I've visited the engineering department of a group of rehabilitation clinics. They want a wheeled humanoid service robot, with two arms with hands and a head with a screen. It will fetch things, hand them to patients and bring video calls to them. They plan a pilot fleet of 20 robots a year, and will look after it themselves with ordinary hand tools.

**Getting about**
- It works indoors, on hard, dry floors, and passes doors with 800 mm clear opening.
- It moves sideways along a bed, turns on the spot, and crosses door sills 20 mm high.
- 1.2 m/s is enough in the corridors.
- Their van's lift takes 85 kg.

**Facing and serving people**
- It talks to people in wheelchairs and to people standing. Lowered, it is at most 1,450 mm tall. From there it raises its face by at least 350 mm.
- Each hand carries 3 kg, out to 700 mm from the shoulder.
- A hand must be able to keep a cup level while the elbow moves clear of a bed rail or a person.

**Power**
- 2.5 hours of normal work between charges.
- The supply on board is 48 V, and never gives more than 1,400 W, even for seconds.

**Safety and touch**
- Patients will lean against its chest, so that has to be soft. No cables may show.
- Places where a closing joint could trap a hand or foot must be guarded.
- Staff must be able to stop it at the robot and from a distance. Nothing may drop when the power goes.
- After a stop, a helper must be able to free someone held by an arm, without tools.
- Its state must be visible from any side.

The designer's answer:

I begin with weight, because every joint below the shoulders carries what is above it. My budget is 74 kg: 13 for the hub, 16 for the running gear, 17 for whatever lifts the body, 14 for torso and head, and 14 for the arms. With 3 kg in each hand that makes 80 kg.

## Sideways along a bed, and over a sill

Two driven wheels with castors can't move sideways. Four steered wheels can, but need a second drive at each wheel. I take four omni wheels with their axles at 45 degrees, which need no steering. They stand on a rectangle of 696 by 544 mm. A 156 mm wheel at 780 degrees/s runs at 1.06 m/s, and at 45 degrees that gives 1.06 × √2 = 1.5 m/s forward or sideways.

Bolted to a rigid plate, the wheels would have to ram the sill. So each hangs on a leg: a 255 mm parallelogram of two bars and two tie rods, which keeps the wheel upright as the leg swings. From 22.5 to 2.5 degrees below level it lifts the wheel by 255 × (sin 22.5 − sin 2.5) = 86 mm. A quarter of 80 kg at 236 mm asks 46 N m of a hip drive rated at 52. A spring strut carries part of that. With one wheel up, another may carry half the robot, 92 N m against a peak of 120.

Lifting one wheel of four leaves a triangle whose long edge runs through the robot's middle, so the weight has to move off that line first. This decides how the body rises. A two-stage lifting tube would fit under 1,450 mm, but it keeps the weight in the middle. A column that folds at foot, knee and waist moves the torso forward and back as well as up. With the foot at 75 degrees and the torso upright, the knee rises 312 mm and the waist another 112 over it, 425 in all.

The price is torque. The waist has a bought drive with a strain wave gear at each end, rated at 174 N m, and it is already 100 mm across. Foot and knee need more, between rails that are 42 mm high along the shank. There I use ball screw actuators of 9 kN rated and 15 kN peak. At their shortest levers, 30 and 23 mm, they give about 270 and 200 N m. Each pivot runs in two roller bearings that bear 14 kN at rest, against 7.5 kN each at the peak. The longest shaft that holds an actuator's eye sees 7.5 kN × 101 mm / 1,530 mm³ = 495 MPa. I make it of 42CrMo4, quenched and tempered to 32 HRC, which yields at about 750.

## Arms that work beside a person

With six axes, the hand's pose fixes the elbow. The seventh lets the elbow swing clear while the cup stays level. The upper arm is 300 mm, the forearm 316 with its line 55 mm off the elbow's axis, and the palm 175 beyond the wrist. Straight, that is 300 + √(491² + 55²) = 794 mm from shoulder to palm.

The load sits 50 mm further out: 3 × 9.81 × 0.844 = 25 N m at the shoulder, and the arm's own weight brings it to about 48. Elbow and wrist hold about 25 and 8.1.

| Joints | Gear | Motor torque × ratio × 75% | Rated, N m |
|---|---|---|---|
| Shoulder pitch and roll | 160:1 | 0.46 N m: 55 | 52, set by the gear |
| Upper arm twist, elbow | 120:1 | 0.31 N m: 28 | 28 |
| Forearm and wrist | 100:1 | 0.13 N m: 9.8 | 9.5 |

Ready-housed gears would thicken the arm. I use component sets cased to order, 70, 62 and 55 mm across, with frameless motors in turned housings. That keeps the shoulder barrel to 84 mm, but the gear maker must approve the cases. Every joint has a spring-applied brake and a 9 mm bore for the arm's 3 mm cable. The brackets between joints are milled from 7075.

Each hand has four fingers in two facing pairs, and a lead screw servo for each pair. A crossed link turns each fingertip about twice as fast as its finger, so the middle of its pad moves about 90 mm per radian, and at 3 N m a pair presses with 3 / 0.09 = 33 N. With friction of 0.5 on rubber, two sides hold 33 N against the load's 29.

## Twenty a year

Moulds for several dozen different covers don't pay at this number. The covers are sintered in PA12, mostly with 2.5 mm walls and sunk screw posts, and all but the wheel caps and the power board's cover are painted. Most of the arm's half shells meet in lapping lips, and the torso's skin is split at a belt line to fit the printer. Most frame pieces are milled from 6061 plate, so they are flat outlines with pockets and bores. Trays and lids are laser-cut 5052.

The wheels' rollers are the exception. There are 80 to a robot, 1,600 a year, so their TPU treads are injection-moulded over turned cores.

## Energy, cables and stopping

I reckon on a mean of 200 W. 2.5 hours is 500 Wh, or 588 with 85% of the battery usable. 26 cells in the hub give 468. 39 would stand in at least two tiers, 141 mm of cells alone, where 134 is free under the foot's actuator. So a second pack of 13 cells lies in the empty nose of the shank, and the two hold 702 Wh. 1,400 W at 48 V is 29 A, which sets the battery rail at 30 A.

One 8 mm trunk climbs inside the column, with free loops at foot and knee. Each arm's cable runs from driver board to driver board through the hollow joints.

The stop button on the back, a wireless stop and the computer's watchdog act on one safety relay. The drives ramp down, and after 1 s two contactors cut their power and all the brakes close. A release button beside the stop opens the arms' brakes and the fingers while it is held.

## Building it and getting back in

The legs are built on their hip drives and stood on the floor plate, and the deck closes the hub. The column follows from the foot up, its rails closing over shafts and actuators. The torso's frame goes in on its waist drive before the second thigh rail closes. Then come the rest of the torso, the head and the arms, the arms from the shoulder outward with the cable threaded link by link.

On a dead robot a 5 mm hexagon key winds the foot up. At 45 degrees the power board's cover comes off, and at 60 the hub's battery lifts out. The chest cushion peels off its hook-and-loop tape to bare the chest shell's screws.

## What holds and what doesn't

- **Door, 800 mm:** met. With the upper arms hanging, about 670 mm over the wrists and 716 over the open fingers, and at most 690 over the wheels at any leg height.
- **Sideways travel, turning, 1.2 m/s:** met by calculation, 1.5 m/s lowered. Raised, I limit it to 0.5: the wheel brakes stop it at about 0.2 g, and I estimate that it tips at 0.25. That is too little where patients lean on it, so raised it must stand still, on two feet that swing out behind it, as a push on the chest tips it backward. They must stop at a touch; their reach and their room between the rear legs are to be worked out.
- **20 mm sill:** to be tested. The leg has the lift; shifting the weight in time is the controller's job.
- **85 kg:** to be weighed. The estimate is 74, and what this list still asks for may add no more than 11.
- **Height and rise:** met, 1,300 mm lowered and 425 of rise. The extremes of foot, knee and waist together would put the weight outside the wheels, so the controller bars them. It also keeps the arms off the column: with the robot lowered, a forearm that turns inward meets the thigh at about 80 degrees.
- **3 kg at 700 mm:** not yet sure in the arms' joints. On estimated masses the shoulder has only 8% in hand, and stronger fingers and elbow pads will take some of that. If they bring it past 52 N m, the shoulder needs a larger gear, and past 55 a larger motor too. The grip has only about a tenth in hand and is to be tested. A load may fall on a patient, so the finger servos must press twice as hard, which may thicken the hand. The waist just reaches its rating at full lean, so the controller lets it lean less once the weight above it grows. In the column it is missed as continuous duty: I estimate up to 369 N m at the foot and 245 at the knee, over their ratings and under their peaks of 450 and 340. The motors can't work there for long, and whether the brakes hold such a pose isn't shown. Both actuators must be geared down for a robot of 85 kg, to 369 × 85 / 74 / 0.030 = 14.1 kN rated and 245 × 85 / 74 / 0.023 = 12.2, and will move slower. Whether their screws, shafts and bearings last under that is to be checked. The foot needs a firm stop even at its present force, which is to be worked out: lowered, only the soft safety edge ends its travel, and the shank's lid clears the power board's cover by 1.5 mm.
- **Level cup, elbow moving:** the seventh axis allows it; the control is to be tested.
- **Video calls:** the head has an 8-inch screen, a stereo camera, microphones and speakers. The computer must also get a wireless network link, which the model doesn't name.
- **Ordinary hand tools:** met for covers, batteries and column actuators. The arm joints have bonded and pressed parts, so they are changed whole. Missed for the column's pivots and bearings, the legs' pins and the shoulders' idler pins, which need a press or puller; a way to change them by hand is to be worked out.
- **2.5 hours:** met, 702 × 0.85 / 200 = 3.0 when new, and 2.5 until the cells fall to 84%.
- **48 V, 1,400 W:** the voltage is met, the power missed as drawn. Peaks may reach 135% of the controller's limit for up to 0.5 s, so its present 1,400 W lets 1,890 through. It must come down to 1,400 / 1.35 = 1,037 W for the whole robot, which slows combined moves.
- **Soft chest, visible state:** the state is met, with a light ring round the neck. The chest is soft only in the middle, under 222 × 216 mm of foam 12 mm thick. The hard shell round it must be padded too, and the foam tried under a leaning person's weight.
- **No cables showing:** missed in part. A short length shows at each wheel, and when the column rises it bares the cables on the deck and under the shank. Hoods on the knuckles and a bellows between hub and shank must hide them. It must fold up outside the shank, whose safety edge all but touches the deck, and unclip for the hexagon key and the battery. The shape of both is to be worked out.
- **Trapping:** missed in part. A safety edge under the shank stops the foot and backs it up, but the column's other gaps have none, and the elbows, armpits and legs have no guard. Such edges must line those gaps too, and pressure pads in the elbows and armpits must stop and reverse them. The legs' tie rods need covers, and the hub an edge underneath, as it can sink 84 mm towards a foot. All these joints must close slowly, as an elbow at full speed runs on after the touch. How slowly depends on how far the edges and pads give, and is to be worked out with them.
- **Stops and holding without power:** the stops are met by design; to be tested. The arms' brakes hold 64, 48 and 20 N m against 48, 25 and 8.1, and the fingers' screws lock themselves. The brakes of the column, hips and neck have no rating yet: they must hold at least 14.1 kN at the foot, 12.2 at the knee, 174 N m at the waist, 4 at the neck and, with half of a loaded 91 kg on it, 105 at a hip.
- **Freeing a person:** missed once the batteries are empty, because the release needs them. It must get a small battery of its own, checked at each start. Its 72 W for 2 minutes are 2.4 Wh, or 2.7 through a converter of 90%. The battery's place, charging and wiring are to be worked out.

The model below doesn't have the rear feet, the stronger finger servos, the column's lower gearing and the foot's stop, the hoods and bellows, the further edges and pads, the tie rods' covers, the wider chest padding, the lower power limit, the computer's network link, the missing brake ratings, pivots and pins that can be changed by hand, or the release's own battery yet. I hold it back until all of them are in it.

design.py (build123d, millimetres) builds the pieces and their assembly, and ends with product, the parts list, where each made piece names the folder of its shop programs. Part 1 of 5:

FILE: design.py
"""Wheeled humanoid care robot: four omni-wheeled legs, a folding column, two seven-axis arms and a display head."""
import functools
import math
from bisect import bisect
from collections import namedtuple
from contextlib import contextmanager
from itertools import accumulate

from build123d import *


X, Y, Z = Vector(1, 0, 0), Vector(0, 1, 0), Vector(0, 0, 1)  # forward, left, up
CUT = Mode.SUBTRACT
BOTH = (1, -1)


def polar(radius, angle, x=0.0, y=0.0):
    return x + radius * math.cos(math.radians(angle)), y + radius * math.sin(math.radians(angle))


def frame(origin, z, x=None):
    return Location(Plane(origin, x_dir=x, z_dir=z))


def bolt_circle(diameter, count, z=0.0):
    return [(*polar(diameter / 2, (k + 0.5) * 360 / count), z) for k in range(count)]


# ---- Fits and fasteners
WALL = 2.5  # printed covers
SEAM = 0.15  # each side of a split between covers
LIP_SET, LIP_H, LIP_PLAY = 1.4, 2, 0.2  # the lip of a half shell: how far it is set in from the skin, and laps into the other half
RUNNING_GAP = 0.5  # each side of a seam where two links' shells turn past each other
SLIP = 0.02  # off the diameter of a pilot
TIGHT = 0.03  # on the diameter of a ground pin or a thin tube that is pressed in
HARD_TIGHT = 0.05  # on a turned seat that is pressed into an H7 bore
SNUG = 0.015  # off the seat of a bearing
JOURNAL = 0.01  # on the journal of a ball bearing, and on a seat in which one slides
HEAVY_JOURNAL = 0.02  # on the ground journal of a roller bearing
OVERSIZE = 0.02  # on a hardened dowel that only its press keeps in place
# Other dowels and bronze bushes are drawn at their nominal size; their own oversize and retaining compound make the press
# Screws into metal, rod ends and spring collars go in with medium thread lock
LEAD = 0.5  # lead-in chamfers
POST_FLOOR = 2.5  # under the head of a cover screw
CLIP_LENGTH, CLIP_THICK, CLIP_BARB = 8, 1.0, 0.55
PITCH = {2.5: 0.45, 3: 0.5, 4: 0.7, 5: 0.8, 6: 1.0, 8: 1.25}
CLEAR = {2.5: 2.9, 3: 3.4, 4: 4.5, 5: 5.5, 6: 6.6, 8: 9}

# ---- Arm joints in three sizes; z runs from the output face back through gear, brake and motor to the board
Size = namedtuple("Size", "name gear ratio od length cup teeth pcd count pins flange out_pcd body stator rotor stack rated peak")
# No housed catalogue unit goes into these barrels. The gears are the CSG-2A component sets, 70, 60 and 50 across, with cups 29, 26.5 and 23.5 long;
# their maker supplies each to order with the circular spline drawn out into a case, and the output bearing's raceways ground in case and flange.
# Rated torque is the lesser of the gear's (52, 31, 10) and the motor's (0.46, 0.31, 0.13 N m) through it at 75%.
# With 3 kg in the grip and the arm level, the shoulder holds 48 N m, the elbow 25 and the wrist 8.1.
SHOULDER = Size("Shoulder", 20, 160, 70, 36, 29, 7.5, 64, 6, (10, 170), 45, 34, 56, 50, 32, 13, 52, 92)
ELBOW = Size("Elbow", 17, 120, 62, 34, 26.5, 6.5, 56, 6, (60, 300), 38, 27, 49, 44, 30, 10, 28, 70)
WRIST = Size("Wrist", 14, 100, 55, 31, 23.5, 6, 49, 4, (), 33, 26, 42, 38, 25, 6, 9.5, 28)
CUP_WALL, CUP_BOSS, CUP_ROOM, RACE_AT, RACE_DEPTH = 0.6, 3, 0.8, 3.8, 2.3
# The case screws are of class 12.9. Two spring pins clock each shoulder and elbow stack, and alone bear 200 and 175 N m
CASE_PIN_D, CASE_PIN_DEPTH = 3, 5
PILOT_D, PILOT_H, DOWEL_D, BUSH_H, SHORT_BUSH_H, FLANGE_THREAD = 16, 2, 3, 5, 3, 6.5
TUBE_D, TUBE_BORE, TUBE_STOP = 10, 9, 0.5  # the bus is threaded with bare crimps, which are then latched into their plugs
TUBE_BUSH_D, TUBE_BUSH_H, TUBE_JOURNAL_D, TUBE_JOURNAL_H = 12, 8, 9.96, 12  # ISO 3547 bush in the rotor shaft, round the tube's ground end
SHAFT_NOSE, SHAFT_SEAT, SHAFT_D, SHAFT_BORE, SHAFT_TAIL = 14, 15, 17, 11, 0.6
NOSE_FLATS, BRAKE_FLATS, BRAKE_FLOAT = 13, 15.6, 0.3  # the flats drive the wave generator and the brake disc
ROTOR_BEARING = (15, 24, 5)  # 6802-2RZ C3: its seals keep the gear's grease off the brake, and its clearance allows for two pressed rings
IDLER_BEARING = (20, 32, 7)  # 6804
BRAKE_D, BRAKE_H, BRAKE_PCD, BRAKE_THREAD = 37, 8, 31, 5.6
BRAKE_WAY, BRAKE_WAY_DEPTH, BRAKE_WAY_ASIDE = 3.4, 1.2, 2  # the groove for the brake's lead, beside the motor's
END_TURNS = 3  # of the winding, each side of the stack
RING_H, RING_RIM, ROLL_RING_H, SPAR_RING_H = 8, 4.5, 5.5, 14  # the bracket's ring that a joint bolts into
DRIVER_D, DRIVER_HOLE, DRIVER_PCD, DRIVER_LIFT, BOARD_T = 54, 9, 35, 4.5, 1.6
LEAD_HOLE_R, MOTOR_PLUG, BUS_PLUG, BUS_MOUTH = 16.3, 90, 180, 23.8  # the bus comes in at 0 degrees
ARM_BUS, MOTOR_LEAD, LEAD_D, FEEDER, TRUNK, BEND = 3, 1, 1.2, 7, 8, 3.1

# ---- Arms; each link has x forward, y outward and z up
SHOULDER_AT, SHOULDER_RISE, ARM_SWING = (2, 230, 953), 9, 1.5
UPPER_ARM, ELBOW_DROP, FOREARM, PALM_AT = 300, 55, 316, 175
A1_OUT, A2_OUT, A3_OUT, A4_OUT, A5_OUT, A6_OUT, A7_OUT = 48, 66, 135, 36, 112, 33, 118  # output faces from their links' origins
A1 = frame((0, -A1_OUT, 0), -Y, Z)
A2 = frame((A2_OUT, 0, 0), -X, (0, *polar(1, 120)))
A3 = frame((0, 0, -A3_OUT), Z, X)
A4 = frame((0, -A4_OUT, 0), Y, Z)
A5 = frame((A5_OUT, 0, -ELBOW_DROP), -X, -Z)
A6 = frame((0, -A6_OUT, 0), Y, -X)
A7 = frame((A7_OUT, 0, 0), -X, Z)
BARREL_R, BARREL_SEAM, BARREL_END, BARREL_NECK_R, CAP_R, CAP_HOLE_R = 42, 54, 86, 39.5, 39, 34
MOUNT_R, MOUNT_FACE, MOUNT_RIM, MOUNT_NECK_R, MOUNT_FLAT, MOUNT_SEAT, MOUNT_BACK = 51, 22, 29, 45, 39, 56, 74  # along A1
# On each flat four screws and two spring pins: the arm's peak of 102 N m puts 1.6 kN on a pin that bears 5.6
MOUNT_SCREWS, MOUNT_PINS, MOUNT_FLAT_FROM = [(s * 16, z) for s in BOTH for z in (47, 67)], [(s * 16, 57) for s in BOTH], 35
MOUNT_PIN_D, MOUNT_PIN_DEPTH = 4, 8
EAR_T, IDLER_X = 7, 63
HAND_SEAM = 100
ELBOW_R, ELBOW_IN, ELBOW_SEAM, ELBOW_OUT = 37.5, -48, -10, 46.5
WRIST_R, WRIST_IN, WRIST_SEAM, WRIST_OUT = 37, -44.5, -6, 42.5
COVER_T, COVER_HOLE_R, SHELL_SPLIT = 2, 31, 24
SPAR_BACK, SPAR_WEB, SPAR_HEAD_R, SPAR_DISC, DRIVER_WAY = 27, 4, 26, 6, 6.5
CHEEK_T, CHEEK_FLOOR, CHEEK_R, CHEEK_GROOVE = 9, 5, 27, 3.6  # of the elbow and wrist brackets
STRAP_OUT, STRAP_IN, STRAP_NOTCH, RING_TAB = -34.5, -21.5, -27.7, 35
NOTCH_W, NOTCH_R, ELBOW_LIFT, WRIST_LIFT = 14, 6.2, 3.2, 1.6  # the round notch for a driver board, and how far the board lifts in it to slide out
STRAP_RIB, STRAP_RIB_OUT = (20, 57, -12, 6), -38.3  # backs the elbow's notch: 60 MPa with the rated load held out sideways, 175 at the twist's peak
# Skin rows: station, the section's two spans, and how full it is (2 an ellipse, 6 nearly square)
FORK_SKIN = [(-103.5, -44.5, 44.5, -44, 44, 2), (-84, -51, 51, -44, 44, 2.1), (-65, -61, 61, -43.5, 43.5, 2.3), (-50, -74, 74, -43, 43, 2.5),
             (-36, -83, 83, -42, 42, 2.7), (-17, -84, 84, -40, 40, 3)]
UPPER_ARM_SKIN = [(0, -34, 34, -5, 43, 4.5), (45, -35, 35, -5, 43, 4.5), (105, -38, 38, -5, 44, 4), (132, -40, 40, -10, 44, 3.2),
                  (152, -42, 42, -28, 44, 2.4), (172, -44, 44, -41, 44, 2.05), (195.5, -44.5, 44.5, -44, 44, 2)]
ELBOW_SKIN = [(-17, -18, 2, -72, -62, 2), (-10, -31, 17, -82, -55, 2), (5, -39, 30, -90, -44, 2.1), (25, -42, 39, -95, -29, 2.1),
              (48, -43, 42, -98, -17, 2), (64, -43, 43, -98, -12.5, 2), (77.5, -43, 43, -98, -12, 2)]
FOREARM_SKIN = [(-237.5, -43, 43, -43, 43, 2), (-200, -43, 43, -43, 43, 2), (-170, -33, 42, -38, 38, 2.3), (-135, -12, 40.5, -31, 31, 3.2),
                (-95, -5, 40, -28, 28, 4), (-50, -4, 40, -30, 30, 4.5), (0, -4, 40, -35, 35, 4.5)]
# Cover screws: where each bears on its bracket, and the way its head faces
BARREL_POSTS = [((x, y, s * z), s * Z) for x, y, z in ((-44, -32, 12), (22, -42, 21)) for s in BOTH]
FORK_SCREWS = [(A2_OUT + EAR_T, s * 10, 26) for s in BOTH]
UPPER_ARM_SCREWS = [(0, 80), (13, 143)]  # from the inner half through the spar's web into inserts in the outer half
FOREARM_POSTS = [((0, SPAR_BACK - SPAR_WEB, 48), -Y), ((13, SPAR_BACK - SPAR_WEB, 182), -Y), ((-9, SPAR_BACK, 84), Y), ((9, SPAR_BACK, 112), Y)]
ELBOW_POSTS = [((x, STRAP_OUT, z - ELBOW_DROP), -Y) for x, z in ((64, -8), (64, 8))] + [((71, RING_TAB, -ELBOW_DROP), Y)]
WRIST_POSTS = [((x, STRAP_OUT, 0), -Y) for x in (59, 76)] + [((77, RING_TAB, 0), Y)]

# ---- Hands; the origin is the middle of the palm's face
HAND_R, HAND_WALL, HAND_FLOOR, PALM_T = 40, 2.5, 4, 7
GRIP_AT = 50  # the middle of what the pads hold
KNUCKLE_AT, FINGER_OPEN, TIP_OPEN = (7, 16), 47, 38
PHALANX, FINGERTIP, FINGER_R, FINGER_H, FINGER_Z, PAD_T = 44, 36, 5.5, 13, 14.7, 1.5
HEEL, CURL_ANCHOR, CURL_Z, CURL_T = (12, 11), (10.5, 11.2), 6.4, 1.5
CURL_ARM, CURL_CLOCK, CURL_PIN_D = 5, 130, 3  # the tip's crank stands square to its link at half stroke
PUSH_LINK, PUSH_T, SERVO_Y, SERVO_STROKE, SERVO_NOSE, SERVO_LENGTH = 16.5, 3, 25, 8.5, -16, 36
HAND_VENTS, HAND_VENT_D = (-67, -24), 2.2  # two small holes in each side
SERVO_SCREWS = [(0, SERVO_Y - 5.5, s * 11) for s in BOTH]

# ---- Legs; the origin is on the hip axis, x outward
HIP_AT, LEG_SPLAY, WHEEL_SPLAY, LEG, LEG_DROOP = (82, 64, 234), 35, 45, 255, 22.5
HIP_GAP, HIP_T, HIP_HALF, HIP_TOP, HIP_BOTTOM = 28, 8, 41, 42, -89
HIP_TOP_SCREWS, HIP_BOTTOM_SCREWS = (-31, 31), (-17, -1)
ROD_PIVOT, STRUT_PIVOT, ROD_Y, ROD_D, ROD_END = (-33, -75), (38, -38), 42.3, 12, 26
ROD_END_D, ROD_END_T, ROD_END_W, ROD_END_REACH, ROD_THREAD = 24, 6, 8, 42, 8  # SA 8 of ISO 12240-4, series E
LEG_PIN_D, LEG_JOURNAL_D, LEG_TIE_AT, LEG_BAR_R = 12, 8, 222, 13
LEG_COVER_SCREWS = (115, 200)
LEG_COVER = [(50, 55, 42, -33), (62, 55, 44, -28), (100, 41, 45, -5), (252, 41, 46, -5), (271, 40, 40, -1), (277, 29, 35, 1)]  # station, half width, top, bottom
KNUCKLE_R, KNUCKLE_TOP, KNUCKLE_BOTTOM, KING_NECK_D, KING_SHANK_D, KING_SHANK = 18, -26, -87, 20, 16, 16
STUB_D, STUB_SEAT, STUB_SCREW = 26, 10, 7.5
DRIVE_R, DRIVE_BACK, DRIVE_FLOOR, DRIVE_MOUTH, DRIVE_WINDOWS = 40, 37, 43, 82, 6
DRIVE_RIM_R, DRIVE_RIM, DRIVE_BAND_R, DRIVE_BAND, STUB_BLEND = 41.5, 7, 40.7, 3, 4
STRUT_D, STRUT_SEAT, STRUT_BODY, SPRING_D, SPRING_WIRE, SPRING_FITTED = 20, 17, 125, 31, 4, 165
SPRING_FREE, SPRING_COILS = 208, 13  # 10.2 N/mm: the spring takes 32 N m of the hip's 42
COLLAR_THREAD, COLLAR_TRAVEL, COLLAR_THREAD_H = 22, 8, 14  # the spring's bore of 23 passes over it; the collar sets 420 to 520 N
WHEEL_R, WHEEL_AT, ROLLERS, HUB_T, ROLLER_PIN_D = 78, 103, 10, 6, 3
ROLLER_BORE, TREAD_SET = 3.2, 0.5  # the tread stands back from each end of its core, so that it can bulge in the fork
ROLLER_PLAY = 0.15  # between each end of a core and its spoke
TREAD_GROOVE, TREAD_KEY, TREAD_KEY_W = 0.8, 0.6, 4  # the grooves between the ribs; the core's collar, which keys the tread against traction
Roller = namedtuple("Roller", "name d length ribs pin core")
LARGE_ROLLER, SMALL_ROLLER = Roller("Large", 39, 20, 4, 26, 30), Roller("Small", 16, 13, 3, 20, 8.5)
WHEEL_CAP_R, WHEEL_CLIP_R, WHEEL_CLIPS = 45, 32, (0, 120, 240)
HUB_SCREWS = [polar(25, angle + 40) for angle in WHEEL_CLIPS]  # they hold the hub's halves together

# ---- Bought rotary actuators
Actuator = namedtuple("Actuator", "name d length pcd count screw flange proud out_pcd out_count out_screw")
HIP_DRIVE = Actuator("Hip", 78, 2 * HIP_GAP, 68, 4, 4, 42, 12, 30, 4, 6)
WAIST_DRIVE = Actuator("Waist", 100, 178, 86, 6, 5, 54, 15, 40, 6, 6)
WHEEL_DRIVE = Actuator("Wheel", 72, 40, 54, 4, 4, 44, 14, 32, 4, 4)
NECK_DRIVE = Actuator("Neck", 52, 46, 42, 4, 3, 34, 2, 25, 4, 3)

# ---- Hub
DECK_T, FLOOR_T = 8, 8
DECK_Z, FLOOR_Z = HIP_AT[2] + HIP_TOP, HIP_AT[2] + HIP_BOTTOM - FLOOR_T
DECK_TOP = DECK_Z + DECK_T
CASTORS, CASTOR_D, CASTOR_H = [(56, 0), (-56, 0), (0, 42), (0, -42)], 44, 53
BATTERY, BATTERY_SCREWS = (98, 90, 131), [(28, 24), (-28, -24)]  # holds 26 cells of size 21700, 18 upright under 8 lying
POWER_BOARD, POWER_AT, POWER_LIFT = (76, 56), (87, -54), 5
POWER_PLUGS = {"battery": (-19.5, 22), "contactor": (-28.5, 4.5), "trunk": (-28.5, -13), "base": (-11, -13), "chopper": (-6.7, 21), "coil": (6.5, 22.5),
               "trunk signals": (12, -17), "base signals": (4, -12)}
POWER_SCREWS = [(a * 33, b * 23) for a in BOTH for b in BOTH]
POWER_COVER_T, POWER_COVER_BACK, POWER_COVER_STEP, POWER_COVER_H, POWER_COVER_LOW, POWER_CABLES_Z = 1.6, -49, 18.5, 47.5, 12.2, 41
CONTACTORS, CONTACTOR, CONTACTOR_PITCH = [(-70, -46), (-110, -46)], 30, 20
IMU_AT, EAR_PITCH = (-92, 46), 22
CHOPPER, CHOPPER_AT, CHOPPER_PITCH = (48, 20, 26), (78, 74), 29
RANGER, RANGER_X, RANGER_Y, RANGER_PITCH = (26, 16, 14), 36, 80, 22  # depth sensors under the deck
BLOCK, HUB_BLOCK_Y = (36, 18, 30), 55  # distribution blocks

# ---- Column; the shank's origin is the foot axis, the thigh's the knee axis
FOOT_AT, KNEE_AT, THIGH, THIGH_SLOPE = (-174, 0, 320), (374, 66), 315, 31.5
BEAM_Y, BEAM_T, SHANK_Y, THIGH_Y, RAIL_T, COLUMN_HALF = 71, 14, 87, 104, 15, 137
BEAM_TOP, BEAM_SPOT_FACE = 8, 1  # the screws' heads sit on top, so that the foot beams keep their section
SHANK_TOP, SHANK_BOTTOM, THIGH_R, THIGH_HALF = 13, -29, 28, 34
COLUMN_BEARING = (17, 40, 12)  # NJ203: it bears 14 kN at rest, twice its share of an actuator's peak
ANCHOR_D, PIVOT_D, EYE_R, EYE_W, SPACER_D, SPACER_WALL = 25, 24, 16, 36, 28, 1
ANCHOR_HRC = 32  # the anchor shafts are quenched and tempered
END_WASHER_D, END_WASHER_T = 28, 3.5  # GN 184
FOOT_ANCHOR, FOOT_PIN, KNEE_PIN = (30, -28), (296, -7), -232
KNEE_ANCHOR = polar(50, 176, *KNEE_AT)
JACK_GEARBOX, JACK_TUBE, JACK_R, JACK_ROD_R, HAND_KEY = 17, 162, 19, 9, 5
# The two ball screw actuators, lead 5, each with a braked servo motor of a catalogue frame and length. x runs from the rear eye; the foot's z points down
# At 81%, the foot's 0.48 N m through 20:1 give 9.7 kN at 12.5 mm/s, and the knee's 1.27 N m through 7:1 give 9.0 kN at 36 mm/s
Jack = namedtuple("Jack", "gearbox frame motor motor_at driver_span driver_section key_at key_way")
FOOT_UNIT = Jack(47, 40, 128, (40, 0), (175, 215), (20, 69, -32, -4), (38, 60, -6.5), Y)
KNEE_UNIT = Jack(41, 60, 126, (-50, -9), (41, 126), (20, 52, -39, 21), (29, -20, -39), -Z)
# The trunk climbs behind the knee's anchor, where the apron never comes, and turns in a free loop above the knee's shaft.
# From clip to plug it is 225 long, where the open knee needs 208
TRUNK_Y, TRUNK_CLIP, CLIP_SCREW, KNEE_LOOP = 40, (299.5, SHANK_Y - TRUNK / 2 - 1, 42), 14, ((299.5, 118.5), (358, 91.5))
EDGE_W, EDGE_SPAN = 6, (30, 326)  # the safety edge under the shank
EDGE_RELAY, EDGE_RELAY_AT, EDGE_RELAY_PITCH = (40, 28, 18), (352, SHANK_Y, -10), 25
# A second battery lies across the shank's nose, and holds 13 cells of size 21700, 6 on 7. The right rail holds it by two screws, the left on a pin
SHANK_BATTERY, SHANK_BATTERY_AT, SHANK_BATTERY_SCREWS = (82, 154, 44), Vector(355, -SHANK_Y, -3.5), [Vector(s * 27, 0, 8) for s in BOTH]
BATTERY_PIN, BATTERY_PIN_D, BATTERY_SLOT, BATTERY_COUNTERBORE = Vector(-9, 0, 12.5), 6, (6.3, 6), 4.4
# Its lead runs under the lid, and crosses to the hub in a loop beside the foot's shaft
BATTERY_LEAD, LEAD_CLIP_W, LEAD_CLIP_T = 5, 16, 0.8
BATTERY_LEAD_WAY, BATTERY_LEAD_Z = [(306, 52), (284, 63), (227, 63), (150, 12), (17, 12)], SHANK_TOP - LEAD_CLIP_T - BATTERY_LEAD / 2
BEAM_SCREWS, LID_SCREWS, BUMPER_SCREWS, BUMPER_SCREW_Y = (68, 92, 160, 188), (55, 155, 255), (174, 340), 98
SEAT_SCREWS, PAN_SCREWS, APRON_SCREWS = (-100, -145, -190), (-110, -205), [(6, s * 60) for s in BOTH]
SEAT_T, SEAT_Z, SEAT_SPAN, SEAT_FLANGE, SEAT_HEM = 3, 25, (-262, 22), (-202, -88), -9
CUSHION_W, CUSHION_T, CUSHION_EDGE = 202, 11, 8
RAIL_NOTCHES, RAIL_BEVEL, BUMPER_SLOT, BUMPER_SLOT_Y = (-62, -241), (12, 3.5), (26, 2.5), 100
PAN_HALF, PAN_DEPTHS = 84, (40, 77)  # under the knee's motor the pan stands out of the thigh's slab
PANEL_X, PANEL_Z, PANEL_D, PANEL_DEPTH, SWITCH_Y, SOCKET_Y = -36, -10, 16, 18, 26, -26  # main switch and charging socket
FOOT_POSTS = [((-20, s * (BEAM_Y + BEAM_T / 2), -14), -X) for s in BOTH]

# ---- Torso, neck and head, in the robot's own coordinates
WAIST_AT = polar(THIGH, 180 - THIGH_SLOPE, FOOT_AT[0] + KNEE_AT[0], FOOT_AT[2] + KNEE_AT[1])
SIDE_Y, SIDE_T, YOKE_T, TRAY_X, TRAY_T = 89, 12, 6, -80, 3
SIDE_MID = SIDE_Y + SIDE_T / 2
YOKE_SCREWS, TRAY_SCREWS = (846, 878), (665, 735, 805)
# Rows as above, then the section's forward tilt and the x of its widest line
TORSO_SKIN = [(622, -104, -12, -110, 110, 5, 0, -56), (640, -109, 6, -117, 117, 5, 0, -50), (700, -113, 30, -122, 122, 5, 0, -38),
              (760, -115, 44, -126, 126, 4.6, 0, -28), (830, -114, 58, -131, 131, 4, 0, -12), (867, -112, 66, -143, 143, 3.3, 0, -3),
              (900, -108, 74, -163, 163, 2.9, 0, 2), (940, -101, 82, -170, 170, 2.7, 0, 2), (968, -95, 86, -159, 159, 2.5, 3, 2),
              (995, -86, 90, -137, 137, 2.3, 9, 4), (1021, -72, 98, -105, 105, 2.2, 18, 13), (1046, -59, 107, -77, 77, 2.1, 28, 25)]
TORSO_SEAM = [(-22, 600), (-22, 725), (2, 880), (2, 991), (-28, 1001, 8), (-28, 1024, 10), (52, 1024, 6), (60, 1034), (60, 1120)]
BELT_LINE = 722  # the shells are split here to fit the printer
CHEST_PAD, CHEST_PAD_R, CHEST_PAD_T = (222, 216), 24, 12
CHEST = Pos(58, 0, 836) * Rot(0, 11.7, 0) * frame((0, 0, 0), X, Y)
COLLAR = Pos(TORSO_SKIN[-1][7], 0, TORSO_SKIN[-1][0]) * Rot(0, TORSO_SKIN[-1][6], 0)
LIGHT_RING, LIGHT_W, LIGHT_H, NECK_HOLE_R = (82, 75), 7, 6, 56
NECK_X, NECK_PLATE_Z, NECK_PLATE_T, TILT_Z, YOKE_BASE, YOKE_BACK = 28, 1008, 6, 1125, 6, -25
THROAT, THROAT_T = [(58, 1000), (58, 1021), (0, 1046, 50), (-58, 1021), (-58, 1000)], 1.5
NECK_SKIN = [(1047, -48, 98, -66, 66, 2, 28, 25), (1066, -35, 87, -56, 56, 2, 19, 26), (1092, -25, 80, -51, 51, 2, 8, 27), (1122, -21, 77, -49, 49, 2, 0, 28)]
NECK_SCREWS = [(SHOULDER_AT[0] + a * (MOUNT_FLAT + YOKE_T / 2), b * 33) for a in BOTH for b in BOTH]
CHEST_POSTS = [((SHOULDER_AT[0] + MOUNT_FLAT + YOKE_T, s * 70, z), X) for s in BOTH for z in (850, 915)]
BACK_POSTS = [((TRAY_X - TRAY_T, s * 70, 790), -X) for s in BOTH] + [((SHOULDER_AT[0] - MOUNT_FLAT - YOKE_T, s * 70, 915), -X) for s in BOTH]
LOIN_POSTS = [((TRAY_X - TRAY_T, s * 70, 680), -X) for s in BOTH]
BELLY_POSTS = [((-12, s * (SIDE_Y + SIDE_T), 690), s * Y) for s in BOTH]
COMPUTER, COMPUTER_Z, COMPUTER_PITCH, FIN_H, FIN_GAP, FIN_PITCH = (110, 110, 58), 762, 50, 23, 5, 7
CONVERTER, CONVERTER_Z, CONVERTER_PITCH = (66, 40, 24), 676, 38
RELAY, RELAY_AT, RELAY_PITCH = (80, 28, 40), (-72, 735), 45
FUSE_BOARD, FUSE_BOARD_AT, FUSE_SCREWS = (30, 140), (72, 725), [(s * 10, y) for s in BOTH for y in (-47, 9, 65)]
FUSE_PLUGS = {"relay": (-4.5, -28), "converter": (9.5, -28), "waist": (-5, -15), "computer": (0, -2), "release": (0, 9), "pan": (-5, 19), "tilt": (-5, 27), "right": (-4.3, 39), "left": (-4.3, 53)}
FAN, FAN_T, FAN_PITCH, MICROPHONES_AT = 60, 15, 25, (30, 0, 1281)
INTAKE_SLOT, OUTLET_SLOT, SLOT_PITCH, OUTLET_Z = (58, 5), (100, 5), 8, 958  # in the back shell
STOP_AT, STOP_D, STOP_KEY, STOP_PANEL, RESET_Y, RELEASE_Y = (-112, 0, 900), 22, (3.2, 13), 4, 36, -36  # IEC 60947-5-1 panel hole with its keyway
HEAD_Z, FACE_X, FRAME_X, FRAME_T, HEAD_ARM_T = 1199, 98, 86, 3, 8
HEAD_SKIN = [(-88, -52, 52, 1164, 1238, 2.6), (-80, -80, 80, 1140, 1260, 2.8), (-60, -104, 104, 1123, 1276, 3), (-25, -120, 120, 1113, 1285, 3.4),
             (20, -127, 127, 1110, 1288, 3.8), (70, -129, 129, 1110, 1288, 4), (FACE_X, -128, 128, 1111, 1287, 4.2)]
BEZEL_SKIN = [(FACE_X, -127, 127, 1112, 1286, 4.2), (103, -125, 125, 1114, 1284, 4.2), (107, -119, 119, 1120, 1279, 4.3)]
VISOR, VISOR_R, VISOR_T, DISPLAY = (224, 146), 46, 2, (176, 108, 12)
BROW, LENS_HOLE = [(41, 1270), (35, 1285)], 7  # the flat over the cameras
MAGNET_D, MAGNET_T = 6, 1  # they hold the visor on the heads of the bezel's screws
FACE_SCREWS = [(a * 96, HEAD_Z + b * 42) for a in BOTH for b in BOTH]
FACE_HOLE = 3.8  # wide, for the scatter of two printed pieces
DISPLAY_SCREWS, CAMERA_Z, CAMERA_Y, CAMERA_EAR, HEAD_ARM_SCREWS = [(s * 93, HEAD_Z) for s in BOTH], 1266, 25, 40, (1218, 1240)
VENT_ROWS, VENT_COLUMNS, VENT_PITCH, VENT_AT, SPEAKER_AT, SPEAKER_D = 6, 11, (8.5, 7), (76, 1184), (45, 119, 1201), 50


# ======== Sketches and features
def disc(radius, x=0.0, y=0.0):
    return Face(Wire.make_circle(radius, Plane((x, y, 0))))


def chain(corners):
    """A face from corners that are a point, or the start, middle and end of an arc."""
    edges = []
    for here, ahead in zip(corners, corners[1:] + corners[:1]):
        if len(here) == 3:
            edges.append(Edge.make_three_point_arc(*here))
        if (here[-1] - ahead[0]).length > 1e-6:
            edges.append(Edge.make_line(here[-1], ahead[0]))
    return Face(Wire(edges))


def outline(points):
    """A polygon through (x, y) or (x, y, corner radius)."""
    spots, corners = [Vector(*p[:2]) for p in points], []
    for k, (point, spot) in enumerate(zip(points, spots)):
        if len(point) < 3 or not point[2]:
            corners.append([spot])
            continue
        back, on = (spots[k - 1] - spot).normalized(), (spots[(k + 1) % len(spots)] - spot).normalized()
        half = math.acos(back.dot(on)) / 2
        leg = point[2] / math.tan(half)
        corners.append([spot + back * leg, spot + (back + on).normalized() * point[2] * (1 / math.sin(half) - 1), spot + on * leg])
    return chain(corners)


def belt(circles):
    """The outline that a belt takes anticlockwise round circles (x, y, radius); a negative radius is a hollow."""
    normals = [math.degrees(math.atan2(b[1] - a[1], b[0] - a[0]) - math.acos((a[2] - b[2]) / math.dist(a[:2], b[:2])))
               for a, b in zip(circles, circles[1:] + circles[:1])]
    corners = []
    for k, (x, y, radius) in enumerate(circles):
        wrap = (normals[k] - normals[k - 1]) % 360 - 360 * (radius < 0)
        corners.append([Vector(*polar(radius, normals[k - 1] + wrap * t, x, y)) for t in ((0, 0.5, 1) if radius else (0,))])
    return chain(corners)


def panel(x0, x1, y0, y1, radius=0):
    return outline([(x0, y0, radius), (x1, y0, radius), (x1, y1, radius), (x0, y1, radius)])


def centred(width, height, radius=0, x=0.0, y=0.0):
    return panel(x - width / 2, x + width / 2, y - height / 2, y + height / 2, radius)


def hexagon(flats):
    return outline([polar(flats / math.sqrt(3), 60 * k) for k in range(6)])


def both_sides(half):
    """Points, and their mirror images about x = 0."""
    return half + [(-p[0], *p[1:]) for p in reversed(half)]


def four_sides(quarter):
    return both_sides([(p[0], -p[1], *p[2:]) for p in reversed(quarter)] + quarter)


def along_x(sketch, a, b, mode=Mode.ADD):
    """Extrudes a sketch in (y, z) from x = a to b; along_y takes (x, z), along_z (x, y)."""
    extrude(Plane.YZ.offset(a) * sketch, b - a, dir=X, mode=mode)


def along_y(sketch, a, b, mode=Mode.ADD):
    extrude(Plane.XZ.offset(-a) * sketch, b - a, dir=Y, mode=mode)


def along_z(sketch, a, b, mode=Mode.ADD):
    extrude(Plane.XY.offset(a) * sketch, b - a, dir=Z, mode=mode)


def revolved(profile):
    """A solid about z from (radius, z) or (radius, z, chamfer)."""
    spots, points = [Vector(*p[:2]) for p in profile], []
    for k, (point, spot) in enumerate(zip(profile, spots)):
        points += [spot + (spots[j % len(spots)] - spot).normalized() * point[2] for j in (k - 1, k + 1)] if len(point) > 2 else [spot]
    return Solid.revolve(Plane.XZ * chain([[p] for p in points]), 360, Axis.Z)


def turned(profile, at=Location(), mode=Mode.ADD):
    add(at * revolved(profile), mode=mode)


def sleeve(bore, outside, a, b, edge=0.0, at=Location(), mode=Mode.ADD):
    broken = (edge,) if edge else ()
    turned([(bore / 2, a, *broken), (outside / 2, a, *broken), (outside / 2, b, *broken), (bore / 2, b, *broken)], at, mode)


def sink(profile, points, out, at):
    cutter = revolved([(0, profile[0][1]), *profile, (0, profile[-1][1])])
    add([at * frame(p, -out) * cutter for p in points], mode=CUT)


def holes(points, out, diameter, depth, at=Location()):
    """Plain holes into a face that looks along out."""
    sink([(diameter / 2, 0), (diameter / 2, depth)], points, out, at)


def seats(points, out, diameter, depth, at=Location()):
    """Bores that fit, with a lead-in."""
    sink([(diameter / 2 + LEAD, 0), (diameter / 2, LEAD), (diameter / 2, depth)], points, out, at)


def tapped(points, out, size, depth, at=Location()):
    """Blind threads, with the tap drill three pitches deeper."""
    core = (size - PITCH[size]) / 2
    sink([(size / 2, 0), (size / 2, depth), (core, depth), (core, depth + 3 * PITCH[size])], points, out, at)


def countersunk(points, out, size, depth, at=Location()):
    """Clearance holes for ISO 10642 heads."""
    head, bore = 1.12 * size, CLEAR[size] / 2
    sink([(head, 0), (bore, head - bore), (bore, depth)], points, out, at)


def counterbored(points, out, size, head_depth, depth, at=Location()):
    head, bore = {3: 6.5, 4: 8, 5: 10, 6: 11}[size] / 2, CLEAR[size] / 2
    sink([(head, 0), (head, head_depth), (bore, head_depth), (bore, depth)], points, out, at)


def clips(radius, at, angles=(30, 150, 270), length=CLIP_LENGTH, thick=CLIP_THICK, span=14):
    """Snap arms that reach down from z = 0 through a hole of that radius and catch behind it."""
    face, tip, barb = radius - 0.1, -length - 2.5, radius + CLIP_BARB
    side = outline([(face - thick, 0.5), (face - thick, tip), (face - 0.2, tip), (barb, -length - 0.6), (barb, -length), (face, -length), (face, 0.5)])
    arm = Solid.revolve(Plane.XZ * side, span, Axis.Z)
    add([at * Rot(0, 0, angle - span / 2) * arm for angle in angles])


# ======== Sculpted skins
def skin_section(station, a0, a1, b0, b1, fullness, tilt, widest):
    """A closed, rounded section, in 32 even steps."""
    half, points = (b1 - b0) / 2, []
    for quarter in range(4):
        turns = [(quarter + k / 100) * math.pi / 2 for k in range(101)]
        bulge = [[math.copysign(abs(round(v, 12)) ** (2 / fullness), v) for v in (math.cos(t), math.sin(t))] for t in turns]
        fine = [Vector(u * (a1 - widest if u > 0 else widest - a0), v * half) for u, v in bulge]
        run = [0, *accumulate((q - p).length for p, q in zip(fine, fine[1:]))]
        for k in range(8):
            i = bisect(run, length := run[-1] * k / 8) - 1
            points.append(fine[i] + (fine[i + 1] - fine[i]) * ((length - run[i]) / (run[i + 1] - run[i])))
    curve = Edge.make_spline(points[19:] + points[:19], periodic=True, parameters=list(range(33)))
    return Pos(widest, b0 + half, station) * Rot(0, tilt, 0) * Wire([curve])


def evened(rows, count):
    """Rows at even steps, on curves through the given ones that never overshoot them."""
    steps = [math.hypot(b[0] - a[0], max(abs(v - u) for u, v in zip(a[1:5], b[1:5]))) for a, b in zip(rows, rows[1:])]
    rates = [[(v - u) / h for u, v in zip(a, b)] for a, b, h in zip(rows, rows[1:], steps)]
    slopes = [rates[0], *([2 * p * q / (p + q) if p * q > 0 else 0 for p, q in zip(a, b)] for a, b in zip(rates, rates[1:])), rates[-1]]
    for i in range(count):
        s, k = i * sum(steps) / (count - 1), 0
        while k < len(steps) - 1 and s > steps[k]:
            s, k = s - steps[k], k + 1
        t, h = s / steps[k], steps[k]
        yield [(1 + 2 * t) * (1 - t) ** 2 * a + t * (1 - t) ** 2 * h * p + t * t * (3 - 2 * t) * b + t * t * (t - 1) * h * q
               for a, b, p, q in zip(rows[k], rows[k + 1], slopes[k], slopes[k + 1])]


def skin(rows, plane=Plane.XY, wall=0.0, ends=(0, 0)):
    """A smooth solid through rows along the plane's normal. With wall: the room inside, its ends moved by ends."""
    rows = list(evened([r if len(r) > 6 else (*r, 0, (r[1] + r[2]) / 2) for r in rows], 2 * len(rows)))
    if wall:
        near = [(rows[max(k - 1, 0)], rows[min(k + 1, len(rows) - 1)]) for k in range(len(rows))]
        rows = [[r[0], *(r[i] + (wall if i % 2 else -wall) * min(math.hypot(1, (b[i] - a[i]) / (b[0] - a[0])), 1.6) for i in range(1, 5)), *r[5:]]
                for r, (a, b) in zip(rows, near)]
        for k in range(4):
            rows[k][0] += ends[0] * (1 - k / 4)
            rows[-1 - k][0] += ends[1] * (1 - k / 4)
    return Solid.make_loft([plane * skin_section(*r) for r in rows])


def leave_posts(posts, length=70):
    """Cut from a cover's room, so that screw posts stand in the cover."""
    add([frame(p, out) * Solid.make_cylinder(4.8, length) for p, out in posts], mode=CUT)


def drill_posts(posts, length=70):
    for point, out in posts:
        counterbored([Vector(point) + out * length], out, 3, length - POST_FLOOR, length + 1)


def part_of(whole, plane, side):
    """What lies on one side of a seam."""
    with BuildPart() as part:
        add(whole)
        split(bisect_by=plane.offset(side * SEAM), keep=Keep.TOP if side > 0 else Keep.BOTTOM)
    return part.part


def lapped_half(whole, plane, side, lipped, flanks):
    """A half shell. Along each flank (start, end, inward) the half on the lipped side has a lip, and the other a rebate for it."""
    half, out = part_of(whole, plane, side), plane.z_dir * lipped
    play = LIP_PLAY * (side != lipped)
    with BuildPart() as part:
        add(half)
        for start, end, inward in flanks:
            a, b = (Vector(p) + (Vector(p) - Vector(q)).normalized() * play for p, q in ((start, end), (end, start)))
            rim = (Face(Wire.make_polygon([a, b, b - inward * 60, a - inward * 60])) & whole).face()
            lap = Pos(inward * (LIP_SET - play)) * rim
            if side == lipped:
                extrude(Pos(out * 2 * SEAM) * (lap & Pos(inward * LIP_PLAY) * rim), LIP_H + 2 * SEAM, dir=-out)
            else:
                extrude(lap, LIP_H + 2 * SEAM, dir=-out, mode=CUT)
    return part.part


def mirrored(piece, plane=Plane.XZ):
    with BuildPart() as part:
        add(piece)
        mirror(about=plane, mode=Mode.REPLACE)
    return part.part


def across(y):
    return Plane((0, y, 0), z_dir=Y)


# ======== Arm joints
Stations = namedtuple("Stations", "heads cam mouth pilot front seat brake ring motor rear back board")


def stations(size):
    """Where things lie along a joint's axis."""
    gear = size.length
    rear = gear + 14 + size.stack + 2 * END_TURNS
    return Stations(gear - 23, gear - 9.5, gear - 3, gear - 2.5, gear - 1.5, gear + 3, gear + 4.5, gear + 6, gear + 13.2, rear, rear + 6.5, rear + 6.5 + DRIVER_LIFT)


def driver_screws(z=0.0):
    return [(*polar(DRIVER_PCD / 2, MOTOR_PLUG + angle), z) for angle in (60, 180, 300)]


def gear_bore(size):
    return size.pcd - 9


def cup_radius(size):
    """Over the teeth; a gear's size is its pitch diameter in tenths of an inch."""
    return size.gear * 2.54 / 2 + 0.3


def cup_floor(size):
    return stations(size).mouth - size.cup + CUP_BOSS


def case_pins(size, z):
    return [(*polar(size.pcd / 2, angle), z) for angle in size.pins]


def case_holes(size, z, depth):
    """For the screws and pins that pass through gear, brake seat and housing."""
    holes(bolt_circle(size.pcd, size.count, z), -Z, CLEAR[3], depth)
    for point in case_pins(size, z):
        holes([point], -Z, CASE_PIN_D, depth)


def raceway(radius):
    return [(radius, RACE_AT - RACE_DEPTH), (radius + RACE_DEPTH, RACE_AT), (radius, RACE_AT + RACE_DEPTH)]


def make_circular_spline(size):
    """The reducer's case: circular spline, the crossed roller bearing's outer ring and the lip seal."""
    z, race, nose = stations(size), size.flange / 2 + 0.05, size.pcd / 2 - 3.2
    mesh, room, floor = cup_radius(size) + 0.05, cup_radius(size) + CUP_ROOM, cup_floor(size) - 0.7
    with BuildPart() as part:
        turned([(race, 1), (nose, 1), (nose, z.heads), (size.od / 2, z.heads), (size.od / 2, size.length), (gear_bore(size) / 2, size.length, LEAD),
                (gear_bore(size) / 2, z.mouth), (mesh, z.mouth), (mesh, z.mouth - size.teeth), (room, z.mouth - size.teeth), (room, floor), (race, floor), *raceway(race)[::-1]])
        case_holes(size, z.heads, size.length)
    return part.part


def make_flexspline(size):
    """The reducer's output: flange with pilot and dowel, the bearing's inner ring and the flexible cup."""
    race, mouth, pilot, tube, floor = size.flange / 2, stations(size).mouth, (PILOT_D - SLIP) / 2, TUBE_D / 2 + 0.03, cup_floor(size)
    cup, diaphragm = cup_radius(size), floor - 0.4
    with BuildPart() as part:
        turned([(TUBE_BORE / 2, -PILOT_H), (pilot, -PILOT_H, LEAD), (pilot, 0), (race, 0), *raceway(race), (race, diaphragm), (cup, diaphragm), (cup, mouth),
                (cup - CUP_WALL, mouth), (cup - CUP_WALL, floor), (tube, floor, LEAD), (tube, TUBE_STOP), (TUBE_BORE / 2, TUBE_STOP)])
        along_z(disc(DOWEL_D / 2, size.out_pcd / 2), -PILOT_H, 0)
        holes(bolt_circle(size.out_pcd, size.count), -Z, 4, FLANGE_THREAD)
    return part.part


def two_flats(diameter, flats):
    return disc(diameter / 2) & centred(flats, diameter + 1)


def make_wave_generator(size):
    z = stations(size)
    with BuildPart() as part:
        along_z(disc(cup_radius(size) - CUP_WALL - 0.05), z.cam, z.mouth)
        along_z(two_flats(SHAFT_NOSE, NOSE_FLATS + 0.06), z.cam, z.mouth, CUT)
    return part.part


def make_brake_seat(size):
    """Closes the motor, and carries the front bearing and the brake; a pilot on each side."""
    z, gear, seat = stations(size), size.length, (ROTOR_BEARING[1] - SNUG) / 2
    in_gear, in_housing = (gear_bore(size) - SLIP) / 2, (size.stator - SLIP) / 2
    with BuildPart() as part:
        turned([(seat - 1.5, z.pilot), (in_gear, z.pilot, LEAD), (in_gear, gear), (size.od / 2, gear), (size.od / 2, z.seat), (in_housing, z.seat),
                (in_housing, z.brake, 0.3), (seat, z.brake, LEAD), (seat, z.front), (seat - 1.5, z.front)])
        case_holes(size, gear, 3)
        countersunk(bolt_circle(BRAKE_PCD, 2, z.pilot), -Z, 3, 9)
    return part.part


def make_motor_housing(size):
    z, bore, body, seat = stations(size), size.stator / 2, (size.body - 2 * SLIP) / 2, (ROTOR_BEARING[1] + JOURNAL) / 2
    stop = z.motor + END_TURNS + size.stack
    with BuildPart() as part:
        turned([(bore, z.seat, LEAD), (size.od / 2, z.seat), (size.od / 2, z.ring, LEAD), (body, z.ring), (body, z.back), (seat - 1.5, z.back),
                (seat - 1.5, z.back - 1), (seat, z.back - 1), (seat, z.rear, LEAD), (bore - 0.6, z.rear), (bore - 0.6, stop), (bore, stop)])
        for x, y, _ in driver_screws():
            along_z(disc(2.75, x, y), z.back, z.board)
        tapped(driver_screws(z.board), Z, 2.5, 5.5)
        case_holes(size, z.seat, 3)
        holes([(*polar(LEAD_HOLE_R, MOTOR_PLUG), z.back)], Z, 3.4, z.back - z.rear)
        # The brake's lead leaves by a window, and passes the stator in a groove under the bracket's ring
        way = (-BRAKE_WAY_ASIDE - BRAKE_WAY / 2, -BRAKE_WAY_ASIDE + BRAKE_WAY / 2, z.ring + 0.5)
        along_y(panel(*way, z.motor + 1, 1.6), bore - 1, body, CUT)
        along_y(panel(*way, z.back + 2, 1.6), body - BRAKE_WAY_DEPTH, body, CUT)
        if bore - BRAKE_D / 2 < 2 * MOTOR_LEAD:  # the brake fills the bore, so the window runs out to the mouth
            along_z(panel(*way[:2], bore - 3, body + 1.8, 1.6), z.seat, z.ring + 2.5, CUT)
    return part.part


def make_stator(size):
    z, outer, inner = stations(size), size.stator / 2 - 0.02, size.rotor / 2 + 0.4
    a, b = z.motor + END_TURNS, z.motor + END_TURNS + size.stack
    with BuildPart() as part:
        turned([(inner, a), (inner + 1, a), (inner + 1, z.motor, 1), (outer - 1.5, z.motor, 1), (outer - 1.5, a), (outer, a), (outer, b, 0.3),
                (outer - 1.5, b), (outer - 1.5, b + END_TURNS, 1), (inner + 1, b + END_TURNS, 1), (inner + 1, b), (inner, b)])
    return part.part


def make_rotor(size):
    start = stations(size).motor + END_TURNS
    with BuildPart() as part:
        sleeve(SHAFT_D + 0.1, size.rotor, start, start + size.stack)
    return part.part

def make_rotor_shaft(size):
    z, nose, seat, middle = stations(size), (SHAFT_NOSE - 2 * SLIP) / 2, (SHAFT_SEAT + JOURNAL) / 2, SHAFT_D / 2
    shoulder, end = z.front + ROTOR_BEARING[2], z.back + SHAFT_TAIL
    with BuildPart() as part:
        turned([(SHAFT_BORE / 2, z.cam), (nose, z.cam, 0.3), (nose, z.mouth), (seat, z.mouth, 0.2), (seat, shoulder),
                (middle, shoulder, 0.3), (middle, z.rear, 0.3), (seat, z.rear), (seat, end, 0.3), (TUBE_BUSH_D / 2, end, 0.3),
                (TUBE_BUSH_D / 2, end - TUBE_BUSH_H), (SHAFT_BORE / 2, end - TUBE_BUSH_H)])
        for flats, stop in ((NOSE_FLATS, z.mouth), (BRAKE_FLATS, z.brake + BRAKE_H + BRAKE_FLOAT)):
            for s in BOTH:
                along_z(centred(4, SHAFT_D, x=s * (flats / 2 + 2)), z.cam, stop, CUT)
    return part.part


def make_wire_tube(size):
    """Turns with the output: guards the cable, and brings the output's angle to the board."""
    end = stations(size).back + 2.6
    with BuildPart() as part:
        sleeve(TUBE_BORE, TUBE_D, TUBE_STOP, end - TUBE_JOURNAL_H)
        sleeve(TUBE_BORE, TUBE_JOURNAL_D, end - TUBE_JOURNAL_H, end)
    return part.part


def make_tube_bush():
    with BuildPart() as part:
        sleeve(TUBE_D, TUBE_BUSH_D + TIGHT, -TUBE_BUSH_H, 0, 0.3)
    return part.part


def make_brake_magnet():
    with BuildPart() as part:
        turned([(11, 0), (BRAKE_D / 2, 0), (BRAKE_D / 2, BRAKE_H), (11, BRAKE_H), (11, 7.1), (15, 7.1), (15, 5.9), (11, 5.9)])
        holes(bolt_circle(BRAKE_PCD, 2), -Z, 3, BRAKE_THREAD)
    return part.part


def make_brake_disc():
    """Floats on the shaft's flats, between the front bearing and the flats' ends, and so finds its own gap."""
    foot = BRAKE_FLOAT - 1
    with BuildPart() as part:
        turned([(0, foot), (8.9, foot), (10.5, 1), (10.5, 6), (14.5, 6), (14.5, 7), (10.5, 7), (10.5, BRAKE_H), (0, BRAKE_H)])
        along_z(two_flats(SHAFT_D + 0.06, BRAKE_FLATS + 0.06), foot, BRAKE_H, CUT)
    return part.part


def make_motor_encoder_ring():
    """A code disc that is read by light, so that it and the output's magnet inside it don't disturb each other."""
    bore = SHAFT_SEAT / 2 + 0.02
    with BuildPart() as part:
        turned([(bore, -1.5), (8.8, -1.5), (8.8, 0.2), (14, 0.2), (14, 2.6), (10.3, 2.6), (10.3, 0.7), (bore, 0.7)])
    return part.part


def make_output_encoder_ring():
    with BuildPart() as part:
        sleeve(TUBE_D, 19.4, 1.1, 2.6)
    return part.part


def make_wave_washer():  # 1.2 high when free; drawn flat, at its fitted height
    with BuildPart() as part:
        sleeve(20, 23.4, 0, 0.5)
    return part.part


def make_cable_bush(hole, height=BUSH_H):
    """Lines a hole where a cable passes through metal."""
    with BuildPart() as part:
        sleeve(round(0.75 * hole), hole - 0.2, 0, height, 0.3)
    return part.part


def make_cable_clip():
    """Lines the driver board's hole, and grips the bus between two jaws, so that the joint's twist stays off the plugs."""
    outer, bore, jaws = DRIVER_HOLE / 2 - 0.1, DRIVER_HOLE / 2 - 1, (-9, -5)
    with BuildPart() as part:
        turned([(bore, -BOARD_T), (outer, -BOARD_T, 0.3), (outer, 0), (outer + 1, 0), (outer + 1, 1), (bore, 1, 0.4)])
        along_x(panel(-2.7, 2.7, 0, 5.2), *jaws)
        along_x(outline(both_sides([(ARM_BUS / 2, 1.4), (ARM_BUS / 2 - 0.15, 5.2)])), *jaws, CUT)
        along_x(centred(ARM_BUS, 6), 0, DRIVER_HOLE, CUT)  # open, to go over the threaded cable
    return part.part


def make_driver_board():
    with BuildPart() as part:
        sleeve(DRIVER_HOLE, DRIVER_D, 0, BOARD_T)
        holes(driver_screws(), -Z, 2.7, BOARD_T)
    return part.part


def ring_radius(size):
    return size.pcd / 2 + RING_RIM


def ring_holes(size, at, height=RING_H):
    """The bore and threads that take a joint's housing."""
    start = stations(size).ring
    seats([(0, 0, start)], -Z, size.body, height, at)
    (tapped if height > RING_H else holes)(bolt_circle(size.pcd, size.count, start), -Z, 3, min(height, RING_H), at)
    for point in case_pins(size, start):
        holes([point], -Z, CASE_PIN_D, height, at)


def ring_pins(size, at):
    return [spot(at, point) for point in case_pins(size, stations(size).ring)]


def half_step(size):
    """Turns an output's screws by half their pitch, to where a straight driver reaches them."""
    return Rot(0, 0, 180 / size.count)


def flange_holes(size, at, depth, bore=seats):
    """Pilot bore, dowel hole and bolt circle for a joint's output."""
    bore([(0, 0, 0)], Z, PILOT_D, depth, at)
    holes([(size.out_pcd / 2, 0, 0)], Z, DOWEL_D + 0.2, depth, at)
    holes(bolt_circle(size.out_pcd, size.count), Z, CLEAR[4], depth, at)


# ======== Arm brackets
def make_shoulder_mount():
    """Takes A1 between the yoke plates; its rim is the bright ring at the shoulder."""
    seat, mouth, bore = stations(SHOULDER).ring, SHOULDER.od / 2 + 1, SHOULDER.body / 2
    with BuildPart() as part:
        turned([(mouth, MOUNT_FACE), (MOUNT_R, MOUNT_FACE, 4), (MOUNT_R, MOUNT_RIM), (MOUNT_NECK_R, MOUNT_RIM), (MOUNT_NECK_R, MOUNT_BACK),
                (bore + 1, MOUNT_BACK), (bore + 1, MOUNT_SEAT), (bore, MOUNT_SEAT), (bore, seat, LEAD), (mouth, seat)])
        for s in BOTH:
            along_z(centred(60, 20, y=s * (MOUNT_FLAT + 10)), MOUNT_FLAT_FROM, MOUNT_BACK, CUT)
            tapped([(x, s * MOUNT_FLAT, z) for x, z in MOUNT_SCREWS], s * Y, 5, 11.3)
            holes([(x, s * MOUNT_FLAT, z) for x, z in MOUNT_PINS], s * Y, MOUNT_PIN_D, MOUNT_PIN_DEPTH + YOKE_T)  # deep enough to drive a pin on, clear of the plate
        holes(bolt_circle(SHOULDER.pcd, SHOULDER.count, seat), -Z, 3, RING_H)
        holes(bolt_circle(SHOULDER.pcd, SHOULDER.count, MOUNT_BACK), Z, CLEAR[3], MOUNT_BACK - seat - RING_H)
        holes(case_pins(SHOULDER, seat), -Z, CASE_PIN_D, RING_H)
    return part.part


def make_shoulder_bracket():
    """From A1's output to the ring of A2, with a cheek for the fork's idler bearing."""
    front = A2_OUT - stations(SHOULDER).ring
    with BuildPart() as part:
        along_y(outline([(-34, -12), (-20, -21, 8), (front, -21), (front, 21), (-20, 21, 8), (-34, 12)]), -A1_OUT, -A1_OUT + SPAR_DISC)
        along_x(panel(-A1_OUT, -SHOULDER.od / 2 - 1, -21, 21), front, front + 4)
        along_x(belt([(0, 0, ring_radius(SHOULDER)), (-34, 28, -7), (-A1_OUT, 21, 0), (-A1_OUT, -21, 0), (-34, -28, -7)]), front - ROLL_RING_H, front)
        along_z(outline([(-28, -A1_OUT), (-28, -29), (-IDLER_X, -29), (-IDLER_X, -35), (-34, -35), (-34, -A1_OUT)]), -12, 12)
        along_x(belt([(0, 0, 21), (-26, 19, -7), (-30, 12, 0), (-30, -12, 0), (-26, -19, -7)]), -IDLER_X, -IDLER_X + 9)
        seats([(-IDLER_X, 0, 0)], -X, IDLER_BEARING[1] - SNUG, IDLER_BEARING[2])
        holes([(-IDLER_X, 0, 0)], -X, IDLER_BEARING[1] - 3, 9)
        for point, out in BARREL_POSTS:
            tapped([point], out, 3, 7)
        ring_holes(SHOULDER, A2, ROLL_RING_H)
        flange_holes(SHOULDER, A1 * half_step(SHOULDER), SPAR_DISC)
    return part.part


def make_idler_pin():
    seat, grip = (IDLER_BEARING[0] + JOURNAL) / 2, (IDLER_BEARING[0] + 2 + HARD_TIGHT) / 2
    shoulder = EAR_T + A2_OUT - IDLER_X
    end = shoulder + IDLER_BEARING[2]
    with BuildPart() as part:
        turned([(6, -2), (13, -2, LEAD), (13, 0), (grip, 0), (grip, shoulder, 0.3), (seat, shoulder), (seat, end, LEAD), (6, end)])
    return part.part


def make_shoulder_fork():
    """From A2's output and idler down to the ring of A3."""
    low, out, ring = stations(ELBOW).ring - A3_OUT, A2_OUT + EAR_T, ring_radius(ELBOW)
    half = [(40, low), (52, -62, 30), (out, -39, 10), (out, -20), (A2_OUT, -20), (A2_OUT, -37, 7), (44, -56, 20), (34, low + RING_H, 6.5)]
    with BuildPart() as part:
        along_y(outline(both_sides(half)), -15, 15)
        along_z(belt([(0, 0, ring), (-34, 22, -7), (-35, 15, 0), (-35, -15, 0), (-34, -22, -7), (0, 0, ring), (34, -22, -7), (35, -15, 0), (35, 15, 0), (34, 22, -7)]), low, low + RING_H)
        for s in BOTH:
            along_x(outline(both_sides([(15, -30), (15, -24, 7), (22, -14, 10), (22, 31, 10)])), s * A2_OUT, s * out)
            holes([(s * x, y, z) for x, y, z in FORK_SCREWS], s * X, 3, EAR_T)
        seats([(-out, 0, 0)], -X, IDLER_BEARING[0] + 2, EAR_T)
        holes([(out, 2, -56)], X, 10, out - 30)  # cable
        flange_holes(SHOULDER, A2, EAR_T, holes)
        ring_holes(ELBOW, A3)
    return part.part


def spar(size, length, cross_joint, waist, shell_screws, shell_hole):
    """A channel from a twist joint's output at z = length to the ring of the cross joint at the origin."""
    face, ring = stations(size).ring + cross_joint.position.Y, ring_radius(size)
    under, start, flange = length - SPAR_DISC, ring + 1, Pos(0, 0, length) * half_step(size)
    heads = [(flange * Pos(*point)).position for point in bolt_circle(size.out_pcd, size.count)]

    def flanks(inset, low, high, radius):
        return outline(both_sides([(waist - inset, low, radius), (waist - inset, under - 60, 40), (SPAR_HEAD_R - inset, under - 20, 40), (SPAR_HEAD_R - inset, high, radius)]))

    with BuildPart() as part:
        along_y(flanks(0, start, length, 0), face, SPAR_BACK)
        along_y(belt([(0, 0, ring), *both_sides([(waist + 10, start, -10), (waist, start + 1, 0)])]), face, face + SPAR_RING_H)
        along_z(belt([(0, 0, SPAR_HEAD_R), (SPAR_HEAD_R, SPAR_BACK, 0), (-SPAR_HEAD_R, SPAR_BACK, 0)]), under, length)
        along_y(flanks(3.5, start + 6, under, 6.5), face, SPAR_BACK - SPAR_WEB, CUT)
        along_y(panel(-7, 7, under - 68, under - 22, 6.5), face, SPAR_BACK, CUT)  # cable window
        holes([(x, SPAR_BACK, z) for x, z in shell_screws], Y, shell_hole, SPAR_WEB)
        holes([(p.X, p.Y, -ring) for p in heads if p.Y > face], -Z, DRIVER_WAY, ring + start + 12)  # a straight driver's way to the screws in the channel
        flange_holes(size, flange, SPAR_DISC)
        ring_holes(size, cross_joint, SPAR_RING_H)
    return part.part


def make_upper_arm_spar():
    return spar(ELBOW, UPPER_ARM - A3_OUT, A4, 22, UPPER_ARM_SCREWS, CLEAR[3])


def make_forearm_spar():
    return spar(WRIST, FOREARM - A5_OUT, A6, 17, [(x, z) for (x, _, z), _ in FOREARM_POSTS], 3)


def twist_ring(at, half, posts):
    """The ring of a twist joint on the end of a strap, which is notched for the driver board; a tab takes the outer shell's screw."""
    z, ring = at.position.Z, ring_radius(WRIST)
    x, board = (at.position.X - station for station in (stations(WRIST).ring, stations(WRIST).board))
    along_x(belt([(0, z, ring), (STRAP_OUT, z + half, 0), (STRAP_OUT, z - half, 0), (0, z, ring), (RING_TAB, z - 5, 0), (RING_TAB, z + 5, 0)]), x - RING_H, x)
    along_z(centred(NOTCH_W, 2 * NOTCH_W, NOTCH_R, board - 2, STRAP_NOTCH + NOTCH_W), z - ring, z + ring, CUT)
    tapped([point for point, _ in posts[:-1]], -Y, 3, 7)
    holes([posts[-1][0]], Y, 3, 15)
    ring_holes(WRIST, at)


def cheek_holes(size, at, window):
    """Screws and cable lie sunk in a cheek; the cable's groove leads to a window."""
    face = at.position.Y - CHEEK_T
    flange_holes(size, at, CHEEK_T)
    counterbored(bolt_circle(size.out_pcd, size.count, -CHEEK_T), -Z, 4, CHEEK_T - CHEEK_FLOOR, CHEEK_T, at)
    along_y(belt([(0, 0, CHEEK_GROOVE / 2), (*window[0], CHEEK_GROOVE / 2)]), face, face + CHEEK_GROOVE, CUT)
    along_y(belt([(*end, 3.3) for end in window]), face, STRAP_IN, CUT)


def make_left_elbow_bracket():
    """From A4's output down and forward to the ring of A5: a cheek, a solid knee below the gear, and a deep strap."""
    end, low, half = A5_OUT - stations(WRIST).ring, -ELBOW_DROP, 16
    cheek = [(0, 0, CHEEK_R), (19, low, half)]
    with BuildPart() as part:
        along_y(belt([*cheek, (end, low - half, 0), (end, low + half, 0), (41, low + half + 4.5, -7)]), STRAP_OUT, STRAP_IN)
        along_y(belt(cheek), -A4_OUT - CHEEK_T, STRAP_OUT)
        along_y(disc(ELBOW.od / 2 + 1) + centred(80, 40), -A4_OUT, STRAP_IN, CUT)
        along_y(Pos(0, low) * panel(*STRAP_RIB, 4), STRAP_RIB_OUT, STRAP_OUT)
        twist_ring(A5, half, ELBOW_POSTS)
        cheek_holes(ELBOW, A4, [(0, -31), (7, -49)])
    return part.part


def make_right_elbow_bracket():
    return mirrored(make_left_elbow_bracket())
